Subject: New handle for our outdoor cabinets

Hello,

We build outdoor telecom and switchgear cabinets. We need a swing handle for the doors: a lever that lies folded against the door, lifts out and turns a quarter turn to work the latch. It must lock with a key cylinder and also take the site owner's padlock. We expect to fit 50,000 a year. It is a mid-priced product.

The doors are sheet metal, 1.5 to 3 mm thick. We punch them ourselves and will follow your hole pattern. Folded, the handle may cover 185 x 60 mm of door and stand 50 mm proud. Nothing may reach more than 40 mm behind the door's outer face. Without cylinder and padlock it should weigh under 300 g.

It must fit these parts:
- half cylinders to DIN 18252, size 30/10, 40 mm long, which our fitters change without taking the handle off the door
- padlocks with a 12 mm shackle
- our cams and rod drives, 2.5 to 5 mm thick with an 8 mm square hole, whose front sits 17.6 mm behind the door's outer face

We hang doors on either side, so it must turn 90 degrees both ways. Working the latch takes 5 Nm, and nobody should need more than 60 N of hand force for it. People will lean on it: allow 10 Nm against the ends of its travel, a 100 N pull on the end of the lever, locked or lifted, and a 500 N pull on the padlock.

Technicians must be able to push it shut without the key, and take the key out while it is open. An unlocked handle should be plain to see from a few steps away. A bit of wire poked in from outside must not open it.

The cabinets stand in rain and sun, from -30 to 70 °C, and the closed door must keep IP65.

Kind regards

# The design

Positions are from the spindle's axis at the door's outer face: x across, y up, z out of the door. Sizes are in mm.

## What the hand and the vandal ask for

- **Turning:** 5 Nm at 60 N needs an arm of 5,000/60 = 83 mm, measured square to the spindle with the lever lifted.
- **Pull on the lifted lever:** 100 N at 140 from the hinge is 14 Nm, taken by a heel about 11.5 from the hinge: 14,000/11.5 = 1.2 kN.
- **Pull on the locked lever:** the catch sits 115.7 from the hinge, so it takes 100 x 140/115.7 = 121 N.
- **Padlock:** 500 N straight out.

## Where the lock and the padlock go

| Choice | Option | Verdict |
|---|---|---|
| Cylinder | In the dish, below the lever | In 185 of height, some 115 of lever is left. Lifted 40°, its arm is 85: 59 N at the very tip, but 65 N with the hand 10 further in. Loses |
| | In the lever | The full length stays a lever, and the key rides along. Chosen |
| Locking | The cylinder's own cam hooks behind the dish | Two pieces fewer, but shutting needs the key. Loses |
| | Sprung catch, drawn back by the cam | Snaps shut. Chosen |
| Padlock eye | Moulded with the dish | Its rim beside the hole is 2 wide; pliers cut that in nylon. Loses |
| | Separate steel eye, screwed from behind | Chosen |
| Door openings | The common 25 x 50 | The catch's outer face lies 13.75 off centre, and 50 is taller than the 44 inside our seal. Loses |
| | 37.5 x 37.5 and 37.5 x 43, corners R4, 105.5 apart | Chosen |

The cylinder's face stands at z 27, so its back lies at z -13, through the door. That is why there is a lower opening. It is the taller one because the foot of the cylinder holder dips to about y -125 as it swings out; the opening ends at y -127.

## Lifting clear of the eye

The eye's top is at z 42.7, and the lever carries its lock over it when it turns. At 30° of lift the holder's walls would pass at z 35 and hit the eye. At 40° they pass at z 45, about 3 clear. So the lever lifts 40°, where its heel lies flat on the spindle's head.

At that angle the tip's arm is about 104: 5,000/104 = 48 N.

A torsion spring on the hinge pin throws the unlocked lever out. Wire 1.1, mean diameter 8, 4.4 turns, wound 60° when folded: 180,000 x 1.1⁴/(64 x 8 x 4.4) x 1.05 = about 120 Nmm.

## A catch that snaps, behind screens

The catch is a flat zinc piece, 2.8 thick. Its barb sits 2 behind a ledge in the dish, and it slides 2.8. The locked pull gives 121/(2 x 2.8) = 22 MPa on the barb.

A catch that snaps can also be pushed back, so it is screened. The holder's walls reach to 0.6 above the dish's floor, a wall in the lever closes off the finger grip, and two webs stand between the drain and the barb.

## Torque from lever to cam

The lever's cheeks and a 4 mm pin bear on two ears of the spindle. Under the 14 Nm pull the pin carries about 1.3 kN, some 40 MPa in each ear.

The 8 mm square is milled to 7.9 so that it still enters the cam when plated. At 5 Nm its shear stress is 5,000/(0.208 x 7.9³) = about 49 MPa. Zinc carries that easily; nylon at 70 °C has no margin for it.

The square is 4 long. A washer with a square hole slides onto it, so the nut also clamps a 2.5 cam. The thickest stack is 5 + 2 + 8 = 15, and the stud ends at z -34.

At 90° a lug on the spindle meets a stop in the dish. The contact is 3 x 3.9 at a radius of 13.4: 10,000/13.4 = 746 N, or 64 MPa. Each stop is braced against the screw post behind it.

## Two ways in for rain

At the spindle, a 1.5 mm O-ring is squeezed by about 24%. Foam frames, 2 thick in grooves of 1.4, are squeezed by 30% round both openings.

The cylinder itself can't be sealed. A closed cap behind the lower opening catches what comes through and lets it run out to the front. The cap has its own foam frame, and a bonded seal under each screw.

Cams and rods pass behind the cap, so it is only 14 deep, with a floor of 1.8. On a 3 mm door it ends at z -17, 0.6 in front of them; on a 1.5 mm one it clears the cylinder's back by 0.7. A cap 20 deep would end at z -23 and meet a cam longer than 80, or a rod running straight down. Its screws are 13 long and reach 7.6 into their posts on a 3 mm door.

## Pieces, materials and processes

The 300 g is only 45 cm³ of zinc, less than the five large shells need. They are nylon.

| Piece | Material | Process, and what it asks |
|---|---|---|
| Dish, lever, cylinder holder, rear plate, cap | PA6-GF30 | Injection moulding: draft, cored flanks, ribs for stiffness; side cores for cross holes in lever and holder |
| Spindle | Zinc, nickel plated | Die casting; journal, grooves and thread turned, square milled, pin hole drilled |
| Catch | Zinc, passivated | Die casting flat, one outline |
| Padlock eye | Stainless 304 | Investment casting, tapped, polished |
| Lever spring; catch spring | Stainless 301; 304 | Coiled |
| Cam washer | Steel DC01, zinc plated | Stamping |
| Gaskets (3) | Self-adhesive foam | Cut on a steel-rule die |

Bought: coiled pin ISO 8750 4 x 30, O-ring 14 x 1.5, circlip DIN 471 for 16, thrust washer, wave spring, M8 lock nut DIN 985, M5 screws and washer, tapping screws and bonded seals.

## Order of assembly

1. Put catch and spring into the holder. The cylinder's screw goes in later, with the cylinder, which holds its thread.
2. Screw the holder to the lever with four screws.
3. Lay the lever spring in place and pin the lever to the spindle. Add wave spring and O-ring.
4. Stick two gaskets on the dish and screw in the eye from behind.
5. Pass the spindle through the dish with the catch held back; fit thrust washer and circlip. The dish's walls now cover the pin's ends.
6. Fit plate, cap with its gasket, cam washer and nut.

On site, plate and cap come off, the dish goes in from the front, and they are screwed on from behind.

## Verdicts

| Target | Verdict |
|---|---|
| 185 x 60 on the door | Met: 167 x 54, with the lever's tip |
| 50 proud, 40 behind | Met: 42.7 and 34 |
| Under 300 g | Met by estimate: 262 g; to be weighed |
| Doors 1.5 to 3 | Met: 1.2 to 3.5 with the same screws |
| Cams 2.5 to 5, square 8, at 17.6 | Met at the seat. Behind the cap still open: on a 3 mm door it ends 0.6 in front of them, but the spindle's play of 0.2 over 18 lets a cam lean 0.9 at 80 out; that play must shrink |
| 90° both ways | Met |
| 60 N at 5 Nm | Met at the tip: 48 N. With the hand 20 further in it is 56 N, which leaves 0.34 Nm for the drag of wave spring and O-ring; to be measured, and a softer spring fitted if they take more |
| 10 Nm at the ends | To be tested; 64 MPa on nylon is the hardest-worked contact, with little margin when damp and at 70 °C. If it yields, lug and stop must overlap by more than 3 |
| 100 N on the lever | To be tested, locked and lifted |
| 500 N on the padlock | To be tested; the eye's sides average 27 MPa, but its thin crown also bends |
| 12 mm shackle | Met: hole 12.3, its lower edge 0.3 above the lever's face |
| Cylinder changed on the door | Met: one screw, reached with the lever lifted |
| Shuts without key; key comes out when open | Met |
| Plain to see when unlocked | To be tested; with a cylinder fitted the spring should carry the lever some 27° out, and the hand does the rest |
| Wire can't open it | To be tested; the catch has no deadlock and relies on its screens |
| IP65, -30 to 70 °C | To be tested |
| Sun | Not shown: the nylon must be specified in a UV-stabilised grade, and weathered |
| 50,000 a year, mid-priced | Processes suit the volume; not costed |

Two more trade-offs, and a hazard still open. The stud is zinc, so the cam nut is limited to 6 Nm. The cam washer hangs loose until a cam is fitted. The plate's screws are 16 long and the cap's 13: a long one in the cap's place can pierce the dish's floor. Before release, one length must serve both, or the posts must stop a long screw short of the floor.

design.py (build123d, millimetres) builds the pieces and their assembly, and ends with product, the parts list, where each made piece names the folder of its shop programs. Its other words: bodies: what moves as one, the first standing still; joins: how the copies of a body hold; joints: a tree, each at 0 in the pose drawn; after: joints that move first; holds_by: the pair that keeps a setting, or hand, or load; flexible: thin and springy; stops: copies that meet at the end of a range; springs: their two ends; order: each copy with the way it comes from, and how far; show: about six seconds of the product at work; stands: false if it is held, hung or bolted down; mounted: what a wall, door or bench holds; hosted: borne by the machine named in part_of; part_of: the larger machine; yearly: how many are made in a year; spec: the ratings, loads, sizes and flows of such a product; turn: leaves its place by turning; aside: pushed off its place meanwhile; tools: tool points with their payload.

FILE: design.py
"""Swing handle with a padlock eye, for a profile half cylinder. Cylinder, padlock, cam and rods are sold apart.

The large pieces are drawn as on the door: the origin is where the spindle meets the door's face,
x runs across, y up and z out of the door.
"""
from math import asin, degrees, radians, sin, tan

from build123d import *


DRAFT, FINE_DRAFT, WALL = 1, 0.6, 2.2

# Dish
DISH_L, DISH_W, DISH_R = 163, 54, 4.5
TOP, FOOT = DISH_W / 2, DISH_W / 2 - DISH_L
BOW, CREST = 2000, -98  # rim and lever are bowed: the radius, and where they stand highest
RIM = [(0, 22.1), (18.3, 22.1), (20.7, 20.3), (22, 17), (22.1, 13), (0, 13)]  # half section at the crest
RIM_END, OVER_RIM, NOTCH_Z = -117.5, 23, 16.2
# rows of z, tilt, half width, top, foot, corner radii at top and foot, depth of the sunken panels
FLANK = [(0, 0, DISH_W / 2, TOP, FOOT, DISH_R, DISH_R, 0.6),
         (5, 0, 26.8, 26.8, -135.8, 4.4, 4.4, 0.9),
         (12.5, 0.5, 24.6, 23.8, -135.7, 15.5, 12, 0.9),
         (18.3, 1.2, 20.8, 20.6, -135.4, 20.5, 20, 0.7)]
SIDE_PANEL = [(20, -3.7), (20, -112), (28, -121.7), (28, 14.8)]
TOP_PANEL, TOP_PANEL_R = [(15.2, 28), (-15.2, 28), (-7, 21.2), (7, 21.2)], 23
TROUGH_W, TROUGH_END, TROUGH_R, FLOOR = 32.8, -133.3, 11, 3
HUB_D, HUB_END, BORE = 23.6, -15.2, 16.2
# flanks cored out from behind and ribbed, and the rib that the folded lever rests on
HOLLOW = [(0, 0, 23.6, 23.6, -134, 2, 2, 0),
          (4.5, 0, 23.4, 23.4, -133.9, 2.5, 2.5, 0),
          (10.5, 0.5, 22, 21.6, -133.7, 13, 9, 0),
          (14.8, 1.2, 19.9, 19.8, -133.5, 19, 16, 0)]
OVER_HOLLOW, FLANK_RIBS, REST_Y = 18, (-43, -63, -106), -128.4

# Door: 1.2 to 3.5 thick; with longer screws to 8, and to 12 where a rod drive's casing takes the plate's place,
# if no cam or rod passes behind the cap.
# Plate and cap are drawn screwed home, 0.2 short of the thinnest door, so that they always clamp it; the screws
# take 0.6 Nm. The cut-outs are 37.5 x 37.5 and 37.5 x 43 with corners R4, since the square plate and cap
# would not cover the 25 x 50 openings of slimmer handles
DOOR_GAP, CAP_Y = 1, -105.5
POST_D, POST_X, CAP_POST_Y, POST_TOP, CAP_POST_END = 7.4, 14.75, 17.5, 13, -8.6
HEAD_POSTS, TROUGH_POSTS = ([(sx * POST_X, sy * POST_X) for sx in (1, -1)] for sy in (1, -1))
PLATE_POSTS = HEAD_POSTS + TROUGH_POSTS
CAP_WELLS = [(sx * POST_X, sy * CAP_POST_Y) for sx in (1, -1) for sy in (1, -1)]
CAP_POSTS = [(x, CAP_Y + y) for x, y in CAP_WELLS]
FIX_D, FIX_L, CAP_FIX_L, FIX_PILOT, FIX_HOLE = 3.5, 16, 13, 2.8, 4.2
SEAL_BORE, SEAL_D, SEAL_T = 4.1, 7.2, 1  # bonded seals under the heads of the cap's screws
# closed-cell foam frames round both cut-outs and under the cap, which the door squeezes by 30%
GASKET, GASKET_WEB, GASKET_R, GASKET_INNER_R, GASKET_T, GROOVE_DEPTH, GROOVE_PLAY = 50, 3, 2.5, 1.5, 2, 1.4, 0.15

# Rear plate and cap
PLATE, PLATE_T, PLATE_R = 50, 1.5, 4
CAP_LIP, CAP_LIP_T, CAP_RIM, CAP_RIM_T, CAP_BOX, CAP_END = 52.8, 0.4, 54, 4.8, 49.4, -15
# the plate's seat on the door, the ribbed frame that takes the screws' pull, and the collar that steadies the hub
SOLE, SOLE_T, FRAME, FRAME_T, POCKET, COLLAR_D, COLLAR_T = 48, 0.8, 42, 4.5, (15, 4), 29, 9
CAP_FLOOR, SEAT_T, WELL_D = 1.8, 2.4, 7.8

# Lever
FACE = [(0, 28.4), (6.2, 28.1), (12.4, 27.2), (18.5, 20.8), (18.5, 10), (0, 10)]  # half section at the crest
LEVER_W, LEVER_DRAFT, FACE_END, TIP, TIP_R, OVER_FACE = 31, 4, -124.7, -140, 11, 29
SLOT_W, SLOT = 6.3, (-69.5, -52.3)
WINDOW_W, WINDOW_END, WINDOW_LIP = 17.4, -118.5, 26.5
SEAL_HOLE_D, SEAL_HOLE_Y = 2.2, -133  # for a seal wire; the fitter who wants one drills the dish to match
LINING = [(0, 24.8), (10.6, 24.8), (12.8, 22.4), (13.1, 12), (0, 12)]
PIN_Z, PIN_D, PIN_L, PIN_HOLE, LIFT, TURN = 16.5, 4, 30, 4.4, 40, 90
CHEEK_X, CHEEK_T, CHEEK_R, RIB_T, LEVER_RIBS = 10.5, 3.8, 5.5, 1.4, (-15, -28, -41)
# a cheek from behind and from the side: both ends run out into the skirt, where a pull bends the lifted lever most
CHEEK = [(0, 10), (0, -CHEEK_R), (1.7, -16), (2.9, -16), (CHEEK_T, -2), (CHEEK_T, 4.5), (0.7, 10)]
CHEEK_SIDE = [(LEVER_RIBS[0], OVER_FACE), (LEVER_RIBS[0], PIN_Z), (0.7, 10.2), (9.5, PIN_Z), (9.5, OVER_FACE)]
SPINE = [(4, 13), (7.2, -87.5)]  # the ends of two long ribs, which bear a pull on the lifted lever
BOSSES = [(sx * x, y) for x, y in ((9, -56), (8, -127.3)) for sx in (1, -1)]
BOSS_D, SMALL_D, SMALL_L, SMALL_PILOT, SMALL_HOLE = 5.8, 2.9, 9.5, 2.3, 3.4
GRIP_WALL_Y, GRIP_WALL = -130.4, (26, 2)  # shuts the lever's hollow off from the finger's grip
# torsion spring on the pin, which throws the unlocked lever out with 120 Nmm; its legs press on lever and spindle
KICK_WIRE, KICK_R, KICK_PITCH, KICK_LEG, KICK_UP, KICK_DOWN, KICK_FREE = 1.1, 4, 1.15, 11.5, 9.7, 22, 60
KICK_WRAP = 4.5 * 360 - KICK_UP - KICK_DOWN

# Holder, for a DIN 18252 half cylinder 30/10: round 17, web 10, height 33, cam R15, M5 hole 19 below the axis
PLUG_Y, PLUG_D, WEB_W, PROFILE_H, CAM_R, PROFILE_PLAY, HOLDER_FACE = -97, 17, 10, 33, 15, 0.1, 27
CYLINDER_SCREW = (PLUG_Y - 19, HOLDER_FACE - 30)
M5_HOLE, M5_HEAD, CYLINDER_SCREW_X, CYLINDER_SCREW_L = 5.5, 11.2, 8.9, 16
FLANGE_Z, FLANGE_W, FLANGE_R, FLANGE = 14, 31.4, 9, (-131.5, -51)
SLEEVE_D, SLEEVE_TOP, SLEEVE_Z, TAIL_W, TAIL, TAIL_Z = 21.4, 24.5, 4, 18.4, (-123.8, -107), -10

# Catch, greased: from 72 to 87 degrees of the key the cylinder's cam lies nearly level and lifts its finger,
# and its barb leaves the dish's ledge. Its toe stays on the holder's flange over the whole stroke
LEDGE_Y, CATCH_X, CATCH_T, CATCH_STROKE, CATCH_PLAY = -115.7, -12.35, 2.8, 2.8, 0.2
BARB, BARB_Z, TOE, LEG, FINGER, BAR_END, BAR_Z, BAR_TOP = 2, -0.3, -3.9, (0.3, 6.2), (17.7, 20.7), 44, 16.6, 22.3
SPRING_D, SPRING_WIRE, SPRING_FREE, SPRING_L, SPRING_Y, SPRING_Z = 4.2, 0.45, 16, 11, LEDGE_Y + BAR_END, 18.8
SPIGOT_END, SPIGOT_Z = BAR_END + 4, (SPRING_Z - 0.7, SPRING_Z + 0.7)
# its outline from the ledge: toe, barb with a lead-in, gap for the cam, finger, and the bar with the spring's spigot
CATCH = [(TOE, BAR_TOP), (TOE, BAR_Z), (LEG[0], BAR_Z), (LEG[0], BARB_Z), (-BARB, BARB_Z), (-BARB, -1.3), (2.6, -7), (LEG[1], -7),
         (LEG[1], 3.5), (FINGER[0] - 2, 3.5), (FINGER[0], 1.8), (FINGER[0], -3.5), (FINGER[1], -3.5), (FINGER[1], BAR_Z),
         (BAR_END, BAR_Z), (BAR_END, SPIGOT_Z[0]), (SPIGOT_END, SPIGOT_Z[0]), (SPIGOT_END, SPIGOT_Z[1]), (BAR_END, SPIGOT_Z[1]),
         (BAR_END, BAR_TOP)]
# the holder's walls, which guide the catch and shut it in against wires and shims
GUIDE_X, GUIDE_Z, GUIDE_END, GUARD_Y, CASE_X, CASE = -15.5, 3.6, -60, -76, -8.7, (-121, -59.4)
# the opening in the dish's floor, as width, ends and corner radius: for the sleeve, for the cam and catch,
# and for the tail, which reaches down to the gasket so that the cap drains to the front
WELL, WELL_DRAFT = [(24.6, -110, -84.9, 11.5), (32, LEDGE_Y - 0.55, -91.2, 1.2), (20.6, -128, -110, 2)], 8
BAFFLE_X, BAFFLE_Y = 9.9, -121.5  # webs on the lower posts, which screen the barb from the drain

# Padlock eye, for a shackle of 12
EYE_Y, EYE_Z, EYE_W, EYE_T, EYE_HOLE = -59.2, 34.5, 16.4, 5, 12.3
EYE_SEAT, ROOT_D, ROOT_TOP, EYE_SCREW_L, EYE_TAP, EYE_DRILL = 8, 9, 20, 10, 7.6, 9
PEDESTAL_W, PEDESTAL_L, PEDESTAL_TOP, EYE_SCREW_SEAT = 15.6, 21, 11, 5.2

# Spindle: its head
DISC_D, DISC_Z, DISC_TOP, STOP_W, STOP_L, STOP_X, EAR_T, EAR_R = 25, 3.6, 8, 10, 14.9, 11.9, 4.6, 5
# the dish's stops for its lug, which end below the lifted lever's heel
STOP_T, STOP_BRACE, STOP_TOP, STOP_R = 3.5, 8, DISC_TOP - 0.5, 0.5
JOURNAL, JOURNAL_END = 16, -17.6
# radius and depth of the cored hole, which ends well short of the stud
CORE = [(4.8, DISC_TOP), (4, -12), (2, -14), (1.7, -18.5)]
# the journal tapers like the moulded bore, for 0.2 of play all along
JOURNAL_ROOT = JOURNAL + 2 * (DISC_Z - HUB_END) * tan(radians(FINE_DRAFT))
RING_BORE, RING_CORD, RING_Z, SHIM_D, SHIM_T, CLIP_T = 14, 1.5, -6, 22, 0.3, 1
# the usual 8 mm square, for one cam or rod-drive plate of 2.5 to 5. The washer slides onto the square, so that the nut
# always clamps
SQUARE, SQUARE_R, SQUARE_END = 8, 0.5, JOURNAL_END - 4
CAM_PLAY = 0.1  # comes off the square, so that it enters a cam's 8 mm hole when plated
STUD, STUD_PITCH, STUD_END = 8, 1.25, -34
STUD_CORE = (3, 7)  # diameter and depth of a cored hole in its tip, beyond the threads that bear most
# grooves as diameter, front edge and width: for the O-ring, for the DIN 471 circlip, and the thread's round relief
RING_GROOVE, CLIP_GROOVE, RELIEF = (14.1, RING_Z + 1, 2), (15.2, HUB_END - SHIM_T + 0.1, 1.1), (6.4, SQUARE_END, 2)
WASHER_D, WASHER_T, WASHER_HOLE, NUT_AF, NUT_HEX, NUT_H = 16, 2, 8.2, 13, 5.5, 8

# The lever's underside from the side: a finger's grip at the tip, the skirt cut back along the holder,
# and the heel, which lies flat on the spindle at full lift
HEEL_Y = (PIN_Z - DISC_TOP) / sin(radians(LIFT))
UNDERSIDE = [(-170, 21), (-132.8, 21), (-132.5, PIN_Z), (-121.6, PIN_Z), (-121.2, 22.6), (-47, 22.6), (-46.6, PIN_Z),
             (HEEL_Y, PIN_Z), (HEEL_Y + 5, PIN_Z + 5 * tan(radians(LIFT))), (50, 21), (50, -20), (-170, -20)]

STANDING = (Align.CENTER, Align.CENTER, Align.MIN)


def lean(depth, angle=DRAFT):
    return depth * tan(radians(angle))


def front(z):
    return Plane.XY.offset(z)


def rear(z):
    """A plane that faces into the cabinet, y still up."""
    return Plane((0, 0, z), x_dir=(-1, 0, 0), z_dir=(0, 0, -1))


def oblong(width, y0, y1, radius):
    with Locations((0, (y0 + y1) / 2)):
        RectangleRounded(width, y1 - y0, radius)


def oval(width, y0, y1):
    with Locations((0, (y0 + y1) / 2)):
        SlotCenterToCenter(y1 - y0, width, rotation=90)


def disc(d, y):
    with Locations((0, y)):
        Circle(d / 2)


def tongue(width, end, radius):
    """Round about the spindle, with rounded corners at the lower end."""
    Circle(width / 2)
    bar = Rectangle(width, -end, align=(Align.CENTER, Align.MAX), mode=Mode.PRIVATE).face()
    add(bar.fillet_2d(radius, bar.vertices().group_by(Axis.Y)[0]))


def gasket_frame(play):
    outer, inner = GASKET + 2 * play, GASKET - 2 * (GASKET_WEB + play)
    RectangleRounded(outer, outer, GASKET_R + play)
    RectangleRounded(inner, inner, GASKET_INNER_R, mode=Mode.SUBTRACT)


def pegs(plane, places, d, length, taper=DRAFT, mode=Mode.ADD):
    """Drafted round bosses or holes."""
    with Locations(plane), Locations(*places):
        Cone(d / 2, d / 2 - lean(length, taper), length, align=STANDING, mode=mode)


def cross_pin(d, x0, x1, y, z):
    return Solid.make_cylinder(d / 2, x1 - x0, Plane((x0, y, z), z_dir=(1, 0, 0)))


def bowed(section, end):
    """A half section, swept along the bow from the spindle to end, and turned half round at both ends."""
    axis, upright = Axis((0, CREST, PIN_Z - BOW), (-1, 0, 0)), Axis((0, CREST, 0), (0, 0, 1))
    head, foot = (degrees(asin((y - CREST) / BOW)) for y in (0, end))
    crowned = section[0][1] > section[1][1]
    with BuildSketch(Plane.XZ.offset(-CREST)) as half:
        with BuildLine():
            if crowned:
                ThreePointArc(section[:3])
            Polyline(*section[2 if crowned else 0:], section[0])
        make_face()
    right = half.sketch.face()
    left = right.mirror(Plane.YZ)
    middle = Solid.revolve((right + left).face().rotate(axis, foot), head - foot, axis)
    return middle + Solid.revolve(right, 180, upright).rotate(axis, head) + Solid.revolve(left, 180, upright).rotate(axis, foot)


def lofted(rows, sunk=False):
    """A straight skirt between the first two rows, and a curved flank through the rest."""
    faces = []
    for z, tilt, half, top, foot, top_r, foot_r, depth in rows:
        less = depth if sunk else 0
        with BuildSketch(Pos(0, (top + foot) / 2, z) * Rot(-tilt, 0, 0)) as row:
            Rectangle(2 * (half - less), top - foot - 2 * less)
            fillet(row.vertices().group_by(Axis.Y)[-1], top_r - less)
            fillet(row.vertices().group_by(Axis.Y)[0], foot_r - less)
        faces.append(row.sketch.face())
    with BuildPart() as body:
        loft(faces[:2], ruled=True)
        loft(faces[1:])
    return body.part


def dish_hollow():
    """The pockets in the dish's back: they leave the trough's wall, the gaskets' seats, ribs and screw bosses."""
    plane, depth = rear(OVER_HOLLOW), OVER_HOLLOW + 1
    with BuildPart() as hollow:
        add(lofted(HOLLOW))
        with BuildSketch(plane):
            tongue(TROUGH_W + 2 * WALL, TROUGH_END - WALL, TROUGH_R + WALL)
        extrude(amount=depth, taper=DRAFT, mode=Mode.SUBTRACT)
        with BuildSketch(plane), Locations((0, 0), (0, CAP_Y)):
            gasket_frame(lean(OVER_HOLLOW, FINE_DRAFT) + 0.05)
        extrude(amount=depth, taper=FINE_DRAFT, mode=Mode.SUBTRACT)
        with BuildSketch(plane), Locations(*[(0, y) for y in FLANK_RIBS]):
            Rectangle(DISH_W, WALL)
        extrude(amount=depth, taper=FINE_DRAFT, mode=Mode.SUBTRACT)
        pegs(plane, HEAD_POSTS, POST_D + 1, depth, mode=Mode.SUBTRACT)
    return hollow.part


def make_dish():
    with BuildPart() as panels:
        with BuildSketch(front(-1)):
            Polygon(*TOP_PANEL, align=None)
            Circle(TOP_PANEL_R, mode=Mode.SUBTRACT)
            Polygon(*SIDE_PANEL, align=None)
            mirror(about=Plane.YZ)
        extrude(amount=OVER_RIM, taper=-DRAFT)
        add(lofted(FLANK, sunk=True), mode=Mode.SUBTRACT)

    with BuildPart() as dish:
        add(lofted(FLANK))
        add(panels.part, mode=Mode.SUBTRACT)
        add(bowed(RIM, RIM_END).split(Plane.ZX.offset(FOOT + 0.9)))
        # the notch for the lever's tip, and the trough
        with BuildSketch(rear(OVER_RIM)):
            oblong(TROUGH_W, FOOT - 10, RIM_END, 1)
        extrude(amount=OVER_RIM - NOTCH_Z, taper=DRAFT, mode=Mode.SUBTRACT)
        with BuildSketch(rear(OVER_RIM)):
            tongue(TROUGH_W, TROUGH_END, TROUGH_R)
        extrude(amount=OVER_RIM - FLOOR, taper=DRAFT, mode=Mode.SUBTRACT)
        fillet(dish.edges(Select.LAST).group_by(Axis.Z)[0], 0.6)
        # the back: pockets, and grooves for the gaskets
        add(dish_hollow(), mode=Mode.SUBTRACT)
        with BuildSketch(), Locations((0, 0), (0, CAP_Y)):
            gasket_frame(GROOVE_PLAY)
        extrude(amount=GROOVE_DEPTH, mode=Mode.SUBTRACT)
        # the lever's rest, close to the catch
        with BuildSketch(front(FLOOR)), Locations((0, REST_Y)):
            Rectangle(WALL, REST_Y - TROUGH_END + 0.5, align=(Align.CENTER, Align.MAX))
        extrude(amount=FLANGE_Z - FLOOR, taper=DRAFT)
        # the spindle's two stops, each braced against the screw post behind it and rounded at the root of its face
        with BuildSketch(front(FLOOR)):
            with Locations((STOP_X, lean(DISC_TOP - FLOOR) - STOP_W / 2)):
                Rectangle(2 * WALL, STOP_T, align=(Align.MIN, Align.MAX))
                Rectangle(WALL, STOP_BRACE, align=(Align.MIN, Align.MAX))
            mirror(about=Plane.YZ)
        extrude(amount=STOP_TOP - FLOOR, taper=DRAFT)
        stop_faces = dish.faces().filter_by(lambda face: abs(face.center().Y + STOP_W / 2) < 0.1 and face.normal_at().Y > 0.9)
        fillet([face.edges().sort_by(Axis.Z)[0] for face in stop_faces], STOP_R)
        # pedestal: a socket keys the eye, and its screw is reached from behind only
        with BuildSketch(front(FLOOR)), Locations((0, EYE_Y)):
            RectangleRounded(PEDESTAL_W, PEDESTAL_L, 6)
        extrude(amount=PEDESTAL_TOP - FLOOR, taper=DRAFT)
        with BuildSketch(front(EYE_SEAT)), Locations((0, EYE_Y)):
            Circle((ROOT_D + 0.5) / 2)
            RectangleRounded(EYE_T + 0.5, EYE_W + 0.5, 1.5)
        extrude(amount=PEDESTAL_TOP - EYE_SEAT, mode=Mode.SUBTRACT)
        with BuildSketch(), Locations((0, EYE_Y)):
            SlotOverall(PEDESTAL_L - 2 * WALL, PEDESTAL_W - 2 * WALL, rotation=90)
        extrude(amount=EYE_SCREW_SEAT, taper=DRAFT, mode=Mode.SUBTRACT)
        with Locations((0, EYE_Y, EYE_SEAT)):
            Hole(M5_HOLE / 2, EYE_SEAT)
        # well for the cylinder: its shoulder is the catch's ledge
        for opening in WELL:
            with BuildSketch(rear(FLOOR + 1)):
                oblong(*opening)
            extrude(amount=FLOOR + 1, taper=WELL_DRAFT, mode=Mode.SUBTRACT)
        with BuildSketch(rear(FLOOR)):  # lead-in for the barb
            oblong(WELL[1][0] - 2, LEDGE_Y - 1, LEDGE_Y + 3, 1)
        extrude(amount=1, taper=40, mode=Mode.SUBTRACT)
        with BuildSketch(rear(0)), Locations(*[(sx * (BAFFLE_X + WALL / 2), BAFFLE_Y) for sx in (1, -1)]):
            Rectangle(WALL, RIB_T)
        extrude(amount=-CAP_POST_END, taper=FINE_DRAFT)
        # hub, with a lead-in for the O-ring
        pegs(rear(0), [(0, 0)], HUB_D, -HUB_END, FINE_DRAFT)
        fillet(dish.edges(Select.LAST).filter_by(GeomType.CIRCLE).sort_by(Axis.Z)[-1], 1)
        pegs(rear(FLOOR), [(0, 0)], BORE + 2 * lean(FLOOR - HUB_END, FINE_DRAFT), FLOOR - HUB_END, FINE_DRAFT, Mode.SUBTRACT)
        pegs(rear(FLOOR), [(0, 0)], BORE + 1.2, 1, 30, Mode.SUBTRACT)
        # screw posts, which set the dish in the corners of the door's cut-outs
        pegs(front(FLOOR), TROUGH_POSTS, POST_D, POST_TOP - FLOOR)
        for posts, end, depth in ((HEAD_POSTS, -DOOR_GAP, 15), (TROUGH_POSTS, -DOOR_GAP, 12.3), (CAP_POSTS, CAP_POST_END, 9.9)):
            pegs(rear(0), posts, POST_D, -end)
            pegs(front(end), posts, FIX_PILOT, depth, FINE_DRAFT, Mode.SUBTRACT)
    return dish.part

def make_lever():
    crown = bowed(FACE, FACE_END)
    with BuildPart() as inside:  # cheeks for the pin, ribs, the wall behind the grip, and screw bosses
        with BuildSketch(rear(OVER_FACE)):
            with Locations((CHEEK_X - 0.05, 0)):
                Polygon(*CHEEK, align=None)
            mirror(about=Plane.YZ)
        extrude(amount=OVER_FACE - DISC_TOP, taper=FINE_DRAFT)
        with BuildSketch(Plane.YZ) as side:
            Polygon(*CHEEK_SIDE, align=None)
            fillet(side.vertices().sort_by(Axis.Y)[0], CHEEK_R)
        extrude(amount=LEVER_W, both=True, mode=Mode.INTERSECT)
        with BuildSketch(front(PIN_Z)):
            Polygon(*[(x + WALL / 2, y) for x, y in SPINE[::-1]], *[(x - WALL / 2, y) for x, y in SPINE], align=None)
            mirror(about=Plane.YZ)
            with Locations(*[(0, y) for y in LEVER_RIBS]):
                Rectangle(LEVER_W - 3, RIB_T)
            with Locations((0, GRIP_WALL_Y)):
                Rectangle(*GRIP_WALL)
            with Locations(*BOSSES):
                Circle(BOSS_D / 2)
        extrude(amount=OVER_FACE - PIN_Z, taper=-FINE_DRAFT)
        add(Pos(0, 0, -1) * crown, mode=Mode.INTERSECT)
        add(cross_pin(PIN_D + 1, -PIN_L / 4, PIN_L / 4, 0, PIN_Z), mode=Mode.SUBTRACT)  # the ribs clear the pin

    with BuildPart() as lever:
        with BuildSketch(front(PIN_Z)):
            tongue(LEVER_W, TIP, TIP_R)
        extrude(amount=OVER_FACE - PIN_Z, taper=LEVER_DRAFT)
        add(crown, mode=Mode.INTERSECT)
        add(bowed(LINING, FACE_END), mode=Mode.SUBTRACT)
        with BuildSketch(Plane.YZ):
            Polygon(*UNDERSIDE, align=None)
        extrude(amount=LEVER_W, both=True, mode=Mode.SUBTRACT)
        add(inside.part)
        # slot for the eye, chamfered window for the cylinder, hole for a seal wire
        with BuildSketch(rear(OVER_FACE)):
            oval(SLOT_W, *SLOT)
            oval(WINDOW_W, WINDOW_END, PLUG_Y)
            disc(SEAL_HOLE_D, SEAL_HOLE_Y)
        extrude(amount=5.5, taper=FINE_DRAFT, mode=Mode.SUBTRACT)
        with BuildSketch(rear(OVER_FACE)):
            oval(WINDOW_W + 2 * (OVER_FACE - WINDOW_LIP), WINDOW_END, PLUG_Y)
        extrude(amount=OVER_FACE - WINDOW_LIP + 0.5, taper=45, mode=Mode.SUBTRACT)
        pegs(front(PIN_Z), BOSSES, SMALL_PILOT, FLANGE_Z + SMALL_L + 0.6 - PIN_Z, FINE_DRAFT, Mode.SUBTRACT)
        add(cross_pin(PIN_HOLE, -LEVER_W, LEVER_W, 0, PIN_Z), mode=Mode.SUBTRACT)
    return lever.part


def make_holder():
    slot_w = CATCH_T + 2 * CATCH_PLAY
    slot_x, slot_y, toe_y = CATCH_X - slot_w / 2, LEDGE_Y + LEG[0], LEDGE_Y + TOE - CATCH_PLAY
    with BuildPart() as holder:
        with BuildSketch(rear(PIN_Z)):
            oblong(FLANGE_W, *FLANGE, FLANGE_R)
        extrude(amount=PIN_Z - FLANGE_Z, taper=DRAFT)
        # in front: the sleeve, and the face that fills the lever's window
        with BuildSketch(front(PIN_Z)):
            disc(SLEEVE_D, PLUG_Y)
            oval(WINDOW_W - 0.2, WINDOW_END, PLUG_Y)
        extrude(amount=SLEEVE_TOP - PIN_Z, taper=FINE_DRAFT)
        with BuildSketch(front(SLEEVE_TOP)):
            oval(WINDOW_W - 0.5, WINDOW_END, PLUG_Y)
            with Locations((0, PLUG_Y - 4.5)):  # blunts the horns beside the plug
                Rectangle(WINDOW_W, WINDOW_W, align=(Align.CENTER, Align.MIN), mode=Mode.SUBTRACT)
        extrude(amount=HOLDER_FACE - SLEEVE_TOP, taper=DRAFT)
        # behind: the sleeve ends short of the cylinder's cam, and a tail runs on to the cylinder's screw
        with BuildSketch(rear(FLANGE_Z)):
            disc(SLEEVE_D, PLUG_Y)
            oblong(TAIL_W, TAIL[0], PLUG_Y, 2.5)
        extrude(amount=FLANGE_Z - TAIL_Z, taper=FINE_DRAFT)
        with BuildSketch(front(TAIL_Z)):
            oblong(FLANGE_W, TAIL[1], PLUG_Y + CAM_R, 1)
        extrude(amount=SLEEVE_Z - TAIL_Z, taper=DRAFT, mode=Mode.SUBTRACT)
        with Locations((0, PLUG_Y, TAIL_Z)):  # the cam may rest to either side
            Cone(CAM_R + 0.5, CAM_R + 0.3, SLEEVE_Z - TAIL_Z, align=STANDING, mode=Mode.SUBTRACT)
        with BuildSketch(front(FLANGE_Z)):  # cores the face's thick end
            oblong(5, TAIL[0] - 1.8, TAIL[0] - 0.1, 0.8)
        extrude(amount=SLEEVE_TOP - FLANGE_Z, taper=DRAFT, mode=Mode.SUBTRACT)
        # pocket for the cylinder, closest at the flange
        for plane, length in ((rear(HOLDER_FACE), HOLDER_FACE - PIN_Z), (front(TAIL_Z), PIN_Z - TAIL_Z)):
            play = 2 * (PROFILE_PLAY + lean(length, FINE_DRAFT))
            with BuildSketch(plane):
                disc(PLUG_D + play, PLUG_Y)
                oval(WEB_W + play, PLUG_Y - PROFILE_H + (PLUG_D + WEB_W) / 2, PLUG_Y)
            extrude(amount=length, taper=FINE_DRAFT, mode=Mode.SUBTRACT)
        pegs(rear(HOLDER_FACE), [(0, PLUG_Y)], PLUG_D + 1.4, 0.8, 45, Mode.SUBTRACT)
        with Locations(Plane((CYLINDER_SCREW_X, *CYLINDER_SCREW), z_dir=(1, 0, 0))):
            CounterSinkHole(M5_HOLE / 2, M5_HEAD / 2, TAIL_W, 90)
        # walls behind the flange: they guide the catch down to the dish's floor, and close round it
        with BuildSketch(front(GUIDE_Z)):
            Polygon((GUIDE_X, slot_y - WALL), (-WEB_W / 2 - 1, slot_y - WALL), (-WEB_W / 2 - 1, slot_y - 0.2), (slot_x - 0.1, slot_y - 0.2),
                    (slot_x - 0.1, GUIDE_END), (GUIDE_X, GUIDE_END), align=None)
            mirror(about=Plane.YZ)
            with Locations((0, GUARD_Y)):
                Rectangle(-2 * GUIDE_X, RIB_T)
        extrude(amount=FLANGE_Z - GUIDE_Z, taper=-FINE_DRAFT)
        # walls in front: they fill the cut in the lever's skirt, and on one side make a case for the catch's bar and spring
        with BuildSketch(front(PIN_Z)):
            Polygon((GUIDE_X - 0.15, CASE[0]), (-WEB_W / 2 - 1, CASE[0]), (-WEB_W / 2 - 1, toe_y), (slot_x, toe_y),
                    (slot_x, CASE[1]), (GUIDE_X - 0.15, CASE[1]), align=None)
            mirror(about=Plane.YZ)
            Polygon((slot_x + slot_w, PLUG_Y + 4), (CASE_X, PLUG_Y + 4), (CASE_X, CASE[1]), (slot_x, CASE[1]),
                    (slot_x, SPRING_Y), (slot_x + slot_w, SPRING_Y), align=None)
            with Locations((CATCH_X, SPRING_Y)):
                Rectangle(SPRING_D + 0.3, SPRING_L, align=(Align.CENTER, Align.MIN), mode=Mode.SUBTRACT)
        extrude(amount=BAR_TOP - PIN_Z, taper=FINE_DRAFT)
        # through the flange: the catch's slot, whose ends are its stops, room for the eye, and screw holes
        with BuildSketch(front(FLANGE_Z)):
            with Locations((CATCH_X, slot_y)):
                Rectangle(slot_w, FINGER[1] - LEG[0] + CATCH_STROKE, align=(Align.CENTER, Align.MIN))
            oblong(ROOT_D + 1, SLOT[0] - 2, FLANGE[1] + 5, 3)
            with Locations(*BOSSES):
                Circle(SMALL_HOLE / 2)
        extrude(amount=PIN_Z - FLANGE_Z, mode=Mode.SUBTRACT)
    return holder.part


def make_catch():
    with BuildPart() as catch:
        with BuildSketch():
            Polygon(*CATCH, align=None)
        extrude(amount=CATCH_T / 2, both=True, taper=DRAFT)
    return catch.part


def make_eye():
    centre = EYE_Z - EYE_SEAT
    with BuildPart() as root:
        Cylinder(ROOT_D / 2, ROOT_TOP - EYE_SEAT, align=STANDING)
        fillet(root.edges().sort_by(Axis.Z)[-1], 1.5)
    with BuildPart() as eye:
        with BuildSketch(Plane.YZ):
            disc(EYE_W, centre)
            Rectangle(EYE_W, centre, align=(Align.CENTER, Align.MIN))
        extrude(amount=EYE_T / 2, both=True)
        fillet([edge for side in eye.faces().filter_by(Plane.YZ) for edge in side.edges().sort_by(Axis.Z)[1:]], 1.5)
        add(cross_pin(EYE_HOLE, -EYE_T, EYE_T, 0, centre), mode=Mode.SUBTRACT)
        chamfer(eye.edges(Select.LAST).filter_by(GeomType.CIRCLE), 0.25)
        add(root.part)
        with Locations(rear(0)):  # M5
            Hole(5 / 2, EYE_TAP)
            Hole(4.2 / 2, EYE_DRILL)
    return eye.part


def spindle_casting():
    """A disc with its stop and two ears; a cored journal, square and stud, with stock for machining."""
    with BuildPart() as casting:
        with BuildSketch(rear(DISC_TOP)) as head:  # drafted like the dish's stops, so that they meet face to face
            Rectangle(STOP_W, STOP_L, align=(Align.CENTER, Align.MIN))
            Circle(DISC_D / 2)
            fillet(head.vertices().group_by(Axis.Y)[-2], 0.6)
        extrude(amount=DISC_TOP - DISC_Z, taper=DRAFT)
        with BuildSketch(front(DISC_TOP)), Locations(*[(sx * (CHEEK_X - EAR_T / 2), 0) for sx in (1, -1)]):
            Rectangle(EAR_T, 2 * EAR_R + 0.4)
        extrude(amount=PIN_Z + EAR_R - DISC_TOP, taper=1.2)
        fillet(casting.edges(Select.LAST).group_by(Axis.Z)[0], 0.5)
        fillet(casting.edges().filter_by(Axis.X).group_by(Axis.Z)[-1], EAR_R - 0.4)
        pegs(rear(DISC_Z), [(0, 0)], JOURNAL_ROOT + 0.9, DISC_Z - JOURNAL_END, 0.8)
        fillet(casting.edges(Select.LAST).filter_by(GeomType.CIRCLE).sort_by(Axis.Z)[-1], 0.5)
        with BuildSketch(rear(JOURNAL_END)):
            RectangleRounded(SQUARE + 1, SQUARE + 1, 1)
        extrude(amount=JOURNAL_END - SQUARE_END, taper=DRAFT)
        fillet(casting.edges(Select.LAST).group_by(Axis.Z)[-1], 0.4)
        pegs(rear(SQUARE_END), [(0, 0)], STUD + 0.8, SQUARE_END - STUD_END, FINE_DRAFT)
        with BuildSketch(Plane.XZ) as core:
            Polygon((0, DISC_TOP), *CORE, (0, CORE[-1][1]), align=None)
            fillet(core.vertices().filter_by(lambda corner: 0.1 < corner.X < CORE[0][0] - 0.1), 1.2)
        revolve(axis=Axis.Z, mode=Mode.SUBTRACT)
        pegs(front(STUD_END), [(0, 0)], *STUD_CORE, 3, Mode.SUBTRACT)
    return casting.part


def make_spindle():
    r, stud_r = JOURNAL / 2, STUD / 2
    with BuildPart() as spindle:
        add(spindle_casting())
        with BuildSketch(Plane.XZ):  # turned: journal, stud and grooves
            Polygon((r + 2, DISC_Z), (JOURNAL_ROOT / 2, DISC_Z), (r, HUB_END), (r, JOURNAL_END + 0.3), (r - 0.3, JOURNAL_END),
                    (r + 2, JOURNAL_END), align=None)
            Polygon((stud_r - 0.8, STUD_END), (r, STUD_END), (r, SQUARE_END), (stud_r, SQUARE_END), (stud_r, STUD_END + 0.8), align=None)
            for d, edge, width in (RING_GROOVE, CLIP_GROOVE):
                with Locations((d / 2, edge)):
                    Rectangle(r, width, align=(Align.MIN, Align.MAX))
            with Locations((RELIEF[0] / 2, RELIEF[1])):
                SlotOverall(r, RELIEF[2], align=(Align.MIN, Align.MAX))
        revolve(axis=Axis.Z, mode=Mode.SUBTRACT)
        with BuildSketch(rear(JOURNAL_END)):  # milled: the square
            Circle(JOURNAL)
            RectangleRounded(SQUARE - CAM_PLAY, SQUARE - CAM_PLAY, SQUARE_R, mode=Mode.SUBTRACT)
        extrude(amount=JOURNAL_END - SQUARE_END, mode=Mode.SUBTRACT)
        add(cross_pin(PIN_D, -DISC_D, DISC_D, 0, PIN_Z), mode=Mode.SUBTRACT)
    return spindle.part


def make_plate():
    rim_end = SOLE_T + PLATE_T
    with BuildPart() as plate:
        with BuildSketch(rear(-SOLE_T)):
            RectangleRounded(PLATE, PLATE, PLATE_R)
        extrude(amount=PLATE_T, taper=DRAFT)
        with BuildSketch(front(-SOLE_T)):
            RectangleRounded(SOLE, SOLE, PLATE_R - 1)
        extrude(amount=SOLE_T, taper=DRAFT)
        with BuildSketch(rear(-rim_end)):
            RectangleRounded(FRAME, FRAME, FRAME / 2 - POST_X)
            with PolarLocations(FRAME / 2 - WALL - POCKET[1] / 2, 4):
                SlotOverall(*POCKET, rotation=90, mode=Mode.SUBTRACT)
        extrude(amount=FRAME_T - rim_end, taper=DRAFT)
        pegs(rear(-rim_end), [(0, 0)], COLLAR_D, COLLAR_T - rim_end)
        pegs(rear(0), [(0, 0)], HUB_D + 0.2, COLLAR_T, FINE_DRAFT, Mode.SUBTRACT)
        pegs(rear(0), [(0, 0)], HUB_D + 1.2, 1, 30, Mode.SUBTRACT)
        with Locations(*PLATE_POSTS):
            Hole(FIX_HOLE / 2, FRAME_T)
    return plate.part


def make_cap():
    depth, seat = -CAP_END - DOOR_GAP, -CAP_POST_END - DOOR_GAP
    room, rebate = GASKET - 2 * GASKET_WEB, GASKET + 2 * GROOVE_PLAY
    with BuildPart() as cap:
        with BuildSketch(rear(-CAP_LIP_T)):
            RectangleRounded(CAP_RIM, CAP_RIM, 4)
        extrude(amount=CAP_RIM_T - CAP_LIP_T, taper=DRAFT)
        fillet(cap.edges().group_by(Axis.Z)[0], 0.5)
        with BuildSketch(front(-CAP_LIP_T)):
            RectangleRounded(CAP_LIP, CAP_LIP, 3.4)
        extrude(amount=CAP_LIP_T, taper=DRAFT)
        with BuildSketch(rear(-CAP_RIM_T)):
            RectangleRounded(CAP_BOX, CAP_BOX, 3)
        extrude(amount=depth - CAP_RIM_T, taper=DRAFT)
        fillet(cap.edges().group_by(Axis.Z)[0], 0.6)
        with BuildSketch(rear(0)):
            RectangleRounded(room, room, 2)
        extrude(amount=depth - CAP_FLOOR, taper=DRAFT, mode=Mode.SUBTRACT)
        fillet(cap.edges(Select.LAST).group_by(Axis.Z)[0], 0.6)
        with BuildSketch(rear(0)):
            RectangleRounded(rebate, rebate, GASKET_R + GROOVE_PLAY)
        extrude(amount=GROOVE_DEPTH, mode=Mode.SUBTRACT)
        # wells for the screws' heads
        pegs(front(CAP_FLOOR - depth), CAP_WELLS, WELL_D + 3, depth - CAP_FLOOR - seat)
        pegs(front(-depth), CAP_WELLS, WELL_D, depth - seat - SEAT_T, mode=Mode.SUBTRACT)
        with Locations(front(-seat)), Locations(*CAP_WELLS):
            Hole(FIX_HOLE / 2, SEAT_T)
    return cap.part


def make_gasket():
    with BuildPart() as gasket:
        with BuildSketch():
            gasket_frame(0)
        extrude(amount=GASKET_T)
    return gasket.part


def make_cam_washer():
    with BuildPart() as washer:
        with BuildSketch():
            Circle(WASHER_D / 2)
            RectangleRounded(WASHER_HOLE, WASHER_HOLE, SQUARE_R, mode=Mode.SUBTRACT)
        extrude(amount=WASHER_T)
    return washer.part


def kick_path():
    """The wire about the hinge pin, which lies along z: lever's leg, coils, spindle's leg."""
    width = KICK_PITCH * KICK_WRAP / 360
    coils = Pos(0, 0, -width / 2) * Rot(0, 0, 90 - KICK_UP) * Helix(KICK_PITCH, width, KICK_R, lefthand=True)
    return PolarLine(coils @ 0, KICK_LEG, 180 - KICK_UP), coils, PolarLine(coils @ 1, KICK_LEG, 180 + KICK_DOWN)


def make_kick_spring():
    with BuildPart() as spring:
        for run in kick_path():
            with BuildSketch(Plane(run @ 0, z_dir=run % 0)):
                Circle(KICK_WIRE / 2)
            sweep(path=run, is_frenet=True)
    return spring.part


def turned(*outline):
    """A round piece from its half section."""
    with BuildPart() as piece:
        with BuildSketch(Plane.XZ):
            Polygon(*outline, align=None)
        revolve(axis=Axis.Z)
    return piece.part


def make_ring(bore, outside, height):
    return turned((bore / 2, 0), (outside / 2, 0), (outside / 2, height), (bore / 2, height))


def make_spring():
    return make_ring(SPRING_D - 2 * SPRING_WIRE, SPRING_D, SPRING_L)


def make_hinge_pin():
    r = PIN_D / 2 + 0.02
    return turned((r / 2, 0), (r - 0.3, 0), (r, 1), (r, PIN_L - 1), (r - 0.3, PIN_L), (r / 2, PIN_L))


def make_pan_screw(d, length, head, height, tip, point):
    return turned((0, -length), (tip / 2, -length), (d / 2, point - length), (d / 2, 0), (head / 2, 0),
                  (head / 2, 0.58 * height), (head / 3, height), (0, height))


def make_cylinder_screw():
    length = CYLINDER_SCREW_L
    return turned((0, -length), (2, -length), (2.5, 0.5 - length), (2.5, 2.5 - M5_HEAD / 2), (M5_HEAD / 2, 0), (0, 0))


def make_nut():
    r, corner = NUT_AF / 2 - 0.05, NUT_AF / 2 + 1.1
    blank = turned((STUD / 2, 0), (r, 0), (corner, 0.5), (corner, NUT_HEX), (r, NUT_HEX + 0.5), (r, NUT_H), (STUD / 2, NUT_H))
    with BuildPart() as nut:
        with BuildSketch():
            RegularPolygon(NUT_AF / 2, 6, major_radius=False, rotation=90)
        extrude(amount=NUT_H)
        add(blank, mode=Mode.INTERSECT)
        fillet(nut.faces().sort_by(Axis.Z)[-1].outer_wire().edges(), 0.8)
    return nut.part


def make_circlip():
    with BuildPart() as clip:
        with BuildSketch():
            with Locations((0.5, 0)):
                Circle(18.6 / 2)
            with Locations((-9.1, 2.3), (-9.1, -2.3)):
                Circle(1.8)
                Circle(0.85, mode=Mode.SUBTRACT)
            Circle(CLIP_GROOVE[0] / 2, mode=Mode.SUBTRACT)
            Rectangle(JOURNAL, 1.2, align=(Align.MAX, Align.CENTER), mode=Mode.SUBTRACT)
        extrude(amount=CLIP_T)
    return clip.part


DOOR = Plane((0, 0, -TIP), x_dir=(0, -1, 0), z_dir=(-1, 0, 0)).location
BACK, ACROSS, ALONG = Rot(0, 180, 0), Plane.YZ.location, Rot(-90, 0, 0)
ON_PIN = Pos(0, 0, PIN_Z) * ACROSS


def place(x, y, z):
    return DOOR * Pos(x, y, z)


def spot(x, y, z):
    return [round(v, 3) for v in place(x, y, z).position]

if __name__ == "__main__":
    gasket = make_gasket()
    fixing_screw = make_pan_screw(FIX_D, FIX_L, 6.6, 2.9, 0.7, 2.8)
    cap_screw = make_pan_screw(FIX_D, CAP_FIX_L, 6.6, 2.9, 0.7, 2.8)
    screw_seal = make_ring(SEAL_BORE, SEAL_D, SEAL_T)
    holder_screw = make_pan_screw(SMALL_D, SMALL_L, 5.5, 2.4, 0.6, 2.3)
    assembly = Compound(children=[
        DOOR * make_dish(),  # Dish-1
        DOOR * make_lever(),  # Lever-1
        DOOR * make_holder(),  # Cylinder holder-1
        DOOR * make_spindle(),  # Spindle-1
        place(0, EYE_Y, EYE_SEAT) * make_eye(),  # Padlock eye-1
        place(CATCH_X, LEDGE_Y, 0) * ACROSS * make_catch(),  # Catch-1
        place(CATCH_X, SPRING_Y, SPRING_Z) * ALONG * make_spring(),  # Catch spring-1
        place(0, 0, -DOOR_GAP) * make_plate(),  # Rear plate-1
        place(0, CAP_Y, -DOOR_GAP) * make_cap(),  # Cap-1
        *[place(0, y, GROOVE_DEPTH - GASKET_T) * gasket for y in (0, CAP_Y)],  # Gasket
        place(0, CAP_Y, -DOOR_GAP - GROOVE_DEPTH) * gasket,  # Gasket-3
        place(-PIN_L / 2, 0, PIN_Z) * ACROSS * make_hinge_pin(),  # Hinge pin-1
        DOOR * ON_PIN * make_kick_spring(),  # Lever spring-1
        place(CYLINDER_SCREW_X, *CYLINDER_SCREW) * ACROSS * make_cylinder_screw(),  # Cylinder screw-1
        *[place(x, y, FLANGE_Z) * BACK * holder_screw for x, y in BOSSES],  # Holder screw
        *[place(x, y, -DOOR_GAP - FRAME_T) * BACK * fixing_screw for x, y in PLATE_POSTS],  # Fixing screw
        *[place(x, y, CAP_POST_END - SEAT_T - SEAL_T) * BACK * cap_screw for x, y in CAP_POSTS],  # Cap screw
        *[place(x, y, CAP_POST_END - SEAT_T) * BACK * screw_seal for x, y in CAP_POSTS],  # Screw seal
        place(0, EYE_Y, EYE_SCREW_SEAT) * BACK * make_ring(5.3, 10, 1),  # Eye washer-1
        place(0, EYE_Y, EYE_SCREW_SEAT - 1) * BACK * make_pan_screw(5, EYE_SCREW_L, 9.5, 3.7, 3.8, 0.6),  # Eye screw, thread lock-1
        place(0, 0, RING_Z) * Torus((RING_BORE + RING_CORD) / 2, RING_CORD / 2),  # O-ring-1
        place(0, 0, FLOOR) * make_ring(17.3, 24, DISC_Z - FLOOR),  # Wave spring-1
        place(0, 0, HUB_END - SHIM_T) * make_ring(JOURNAL + 0.1, SHIM_D, SHIM_T),  # Thrust washer-1
        place(0, 0, HUB_END - SHIM_T - CLIP_T) * make_circlip(),  # Circlip-1
        place(0, 0, SQUARE_END) * BACK * make_cam_washer(),  # Cam washer-1
        place(0, 0, SQUARE_END - WASHER_T) * BACK * make_nut(),  # Cam nut-1
    ])

PLASTIC = {"material": "PA6-GF30", "finish": "#4a4a4c plastic"}
STAINLESS = {"material": "stainless steel 304", "finish": "stainless steel"}
SPRINGY = {"material": "stainless spring steel 301", "finish": "stainless steel", "grams": 0.5, "flexible": True}
BLACKENED = {"material": "spring steel", "finish": "blackened steel"}
OUT, IN, RIGHT, LEFT, UP = [-1, 0, 0], [1, 0, 0], [0, -1, 0], [0, 1, 0], [0, 0, 1]
CATCH_FREE = [0, 0, CATCH_STROKE - 0.2]
KICK_TIPS = [spot(*(ON_PIN * Pos(tip)).position) for tip in (leg @ 1 for leg in kick_path()[::2])]
HOLDER_SCREWS = [f"Holder screw-{n + 1}" for n in range(len(BOSSES))]
FIXING_SCREWS = [f"Fixing screw-{n + 1}" for n in range(len(PLATE_POSTS))]
CAP_SCREWS = [f"Cap screw-{n + 1}" for n in range(len(CAP_POSTS))]

product = {
    "name": "Cabinet swing handle with padlock eye",
    "yearly": 50000,
    "part_of": "cabinet door with its lock cylinder",
    "stands": False,
    "mounted": ["Dish-1"],
    "pieces": {
        "Dish": {"folder": "dish", **PLASTIC},
        "Lever": {"folder": "lever", **PLASTIC},
        "Cylinder holder": {"folder": "holder", **PLASTIC},
        "Rear plate": {"folder": "plate", **PLASTIC},
        "Cap": {"folder": "cap", **PLASTIC},
        "Spindle": {"folder": "spindle", "material": "zinc", "finish": "nickel",
                    "threads": [{"male": True, "d": STUD, "pitch": STUD_PITCH, "from": [0, 0, SQUARE_END - RELIEF[2]], "to": [0, 0, STUD_END]}]},
        "Catch": {"folder": "catch", "material": "zinc", "finish": "zinc"},
        "Padlock eye": {"folder": "eye", "material": "stainless steel 304", "finish": "polished stainless steel"},
        "Gasket": {"folder": "gasket", "material": "foam", "finish": "black foam"},
        "Catch spring": {"folder": "spring", **STAINLESS},
        "Lever spring": {"folder": "kick_spring", "material": "stainless spring steel 301", "finish": "stainless steel"},
        "Cam washer": {"folder": "washer", "material": "steel DC01", "finish": "zinc steel"},
        "Hinge pin": {"bought": f"ISO 8750 coiled spring pin {PIN_D}x{PIN_L}", **STAINLESS, "grams": 1.8},
        "Cylinder screw": {"bought": f"ISO10642 M5x{CYLINDER_SCREW_L}", **STAINLESS, "hosted": True},
        "Holder screw": {"bought": f"TAPPING {SMALL_D}x{SMALL_L}", **STAINLESS},
        "Fixing screw": {"bought": f"TAPPING {FIX_D}x{FIX_L}", **STAINLESS},
        "Cap screw": {"bought": f"TAPPING {FIX_D}x{CAP_FIX_L}", **STAINLESS},
        "Screw seal": {"bought": f"bonded seal M{FIX_D}, {SEAL_BORE} x {SEAL_D} x {SEAL_T}, EPDM lip", **STAINLESS, "grams": 0.2},
        "Eye washer": {"bought": "ISO7089 M5", **STAINLESS},
        "Eye screw, thread lock": {"bought": f"ISO7045 M5x{EYE_SCREW_L}", **STAINLESS},
        "O-ring": {"bought": f"ORING {RING_BORE}x{RING_CORD}", "material": "rubber NBR"},
        "Wave spring": {"bought": "wave spring washer 17.3 x 24 x 0.3, free height 1.8, 80 N at 0.6", **SPRINGY},
        "Thrust washer": {"bought": f"DIN 988 shim ring {JOURNAL}x{SHIM_D}x{SHIM_T}", **BLACKENED, "grams": 0.4},
        "Circlip": {"bought": f"DIN 471 circlip {JOURNAL}x{CLIP_T}", **BLACKENED, "grams": 0.7, "flexible": True},
        "Cam nut": {"bought": f"DIN 985 nylon-insert lock nut M{STUD}", "material": "steel", "finish": "zinc steel", "grams": 5,
                    "threads": [{"male": False, "d": STUD, "pitch": STUD_PITCH, "from": [0, 0, 0.6], "to": [0, 0, NUT_H]}]},
    },
    "bodies": {
        "dish": ["Dish-1"],
        "spindle": ["Spindle-1", "Hinge pin-1", "Lever spring-1", "O-ring-1", "Circlip-1", "Cam washer-1", "Cam nut-1"],
        "lever": ["Lever-1", "Cylinder holder-1", "Catch spring-1", "Cylinder screw-1", *HOLDER_SCREWS],
        "catch": ["Catch-1"],
    },
    # the circlip is spread with pliers and closes in its groove; the gaskets are self-adhesive
    "joins": [["Hinge pin-1", "Spindle-1", "press"], ["Circlip-1", "Spindle-1", "snap"],
              ["Gasket-1", "Dish-1", "glue"], ["Gasket-2", "Dish-1", "glue"], ["Gasket-3", "Cap-1", "glue"]],
    "joints": [
        {"name": "turn", "type": "hinge", "on": "dish", "moves": "spindle", "at": spot(0, 0, 0), "axis": OUT,
         "range": [-TURN, TURN], "after": {"lift": LIFT}, "holds_by": ["Wave spring-1", "Spindle-1"]},
        {"name": "lift", "type": "hinge", "on": "spindle", "moves": "lever", "at": spot(0, 0, PIN_Z), "axis": LEFT,
         "range": [0, LIFT], "after": {"catch": CATCH_STROKE}, "holds_by": ["Catch-1", "Dish-1"]},
        # moved by the key through the cylinder's cam, or by its lead-in as the lever is pushed home
        {"name": "catch", "type": "slide", "on": "lever", "moves": "catch", "at": spot(CATCH_X, LEDGE_Y, SPRING_Z), "axis": UP,
         "range": [0, CATCH_STROKE]},
    ],
    "stops": [*[{"joint": "turn", "at": end, "between": ["Spindle-1", "Dish-1"]} for end in (-TURN, TURN)],
              {"joint": "lift", "at": 0, "between": ["Cylinder holder-1", "Dish-1"]},
              {"joint": "lift", "at": LIFT, "between": ["Lever-1", "Spindle-1"]},
              *[{"joint": "catch", "at": end, "between": ["Catch-1", "Cylinder holder-1"]} for end in (0, CATCH_STROKE)]],
    "springs": [{"copy": "Catch spring-1", "from": ["catch", spot(CATCH_X, SPRING_Y, SPRING_Z)],
                 "to": ["lever", spot(CATCH_X, SPRING_Y + SPRING_L, SPRING_Z)]},
                {"copy": "Lever spring-1", "from": ["lever", KICK_TIPS[0]], "to": ["spindle", KICK_TIPS[1]]}],
    "order": [
        {"put": ["Cylinder holder-1"]},
        {"group": "catch", "steps": [{"put": ["Catch-1"]}, {"put": ["Catch spring-1"], "from": UP, "travel": 20}]},
        {"put": ["@catch"], "path": [CATCH_FREE, [-35, 0, 0]]},
        {"put": ["Cylinder screw-1"], "from": RIGHT, "travel": 25},
        {"put": ["Lever-1"], "from": OUT, "travel": 25},
        {"put": HOLDER_SCREWS, "from": IN, "travel": 40},
        {"put": ["Lever spring-1"], "from": IN, "travel": 20},
        {"put": ["Spindle-1"], "from": IN, "travel": 20},
        {"put": ["Hinge pin-1"], "from": RIGHT, "travel": 35},
        {"put": ["Wave spring-1"], "from": IN, "travel": 40},
        {"put": ["O-ring-1"], "from": IN, "travel": 35},
        {"group": "dish", "steps": [
            {"put": ["Dish-1"]},
            {"put": ["Gasket-1", "Gasket-2"], "from": IN, "travel": 25},
            {"put": ["Padlock eye-1"], "from": OUT, "travel": 20},
            {"put": ["Eye washer-1"], "from": IN, "travel": 15},
            {"put": ["Eye screw, thread lock-1"], "from": IN, "travel": 20}]},
        {"put": ["@dish"], "from": IN, "travel": 60, "aside": {"Catch-1": CATCH_FREE}},
        {"put": ["Thrust washer-1"], "from": IN, "travel": 20},
        {"put": ["Circlip-1"], "from": IN, "travel": 20},
        {"put": ["Rear plate-1"], "from": IN, "travel": 35},
        {"group": "cap", "steps": [{"put": ["Cap-1"]}, {"put": ["Gasket-3"], "from": OUT, "travel": 10}]},
        {"put": ["@cap"], "from": IN, "travel": 20},
        {"put": [f"Screw seal-{n + 1}" for n in range(len(CAP_POSTS))], "from": IN, "travel": 15},
        {"put": FIXING_SCREWS, "from": IN, "travel": 25},
        {"put": CAP_SCREWS, "from": IN, "travel": 25},
        {"put": ["Cam washer-1"], "from": IN, "travel": 15},
        {"put": ["Cam nut-1"], "from": IN, "travel": 15},
    ],
    "spec": {"size": [EYE_Z + EYE_W / 2 - STUD_END, DISH_W, TOP - TIP], "grams": 262, "ip": 65,
             "use": "cabinet door, outdoor", "celsius": [-30, 70], "mates": [["Spindle-1", f"M{STUD}"]],
             "loads": [{"joint": "turn", "newton_metres": 10}, {"joint": "lift", "newtons": 100},
                       {"on": "Padlock eye-1", "newtons": 500, "way": OUT}],
             "swap": {"pull": OUT, "grip": "Lever-1", "tools": True, "undo": ["Cam nut-1", *FIXING_SCREWS, *CAP_SCREWS]}},
    "show": [{"move": {"catch": CATCH_STROKE}, "seconds": 0.4}, {"move": {"lift": LIFT}, "seconds": 1.2},
             {"move": {"turn": TURN}, "seconds": 1.4}, {"move": {"turn": 0}, "seconds": 1.4},
             {"move": {"lift": 0}, "seconds": 1.2}, {"move": {"catch": 0}, "seconds": 0.4}],
}
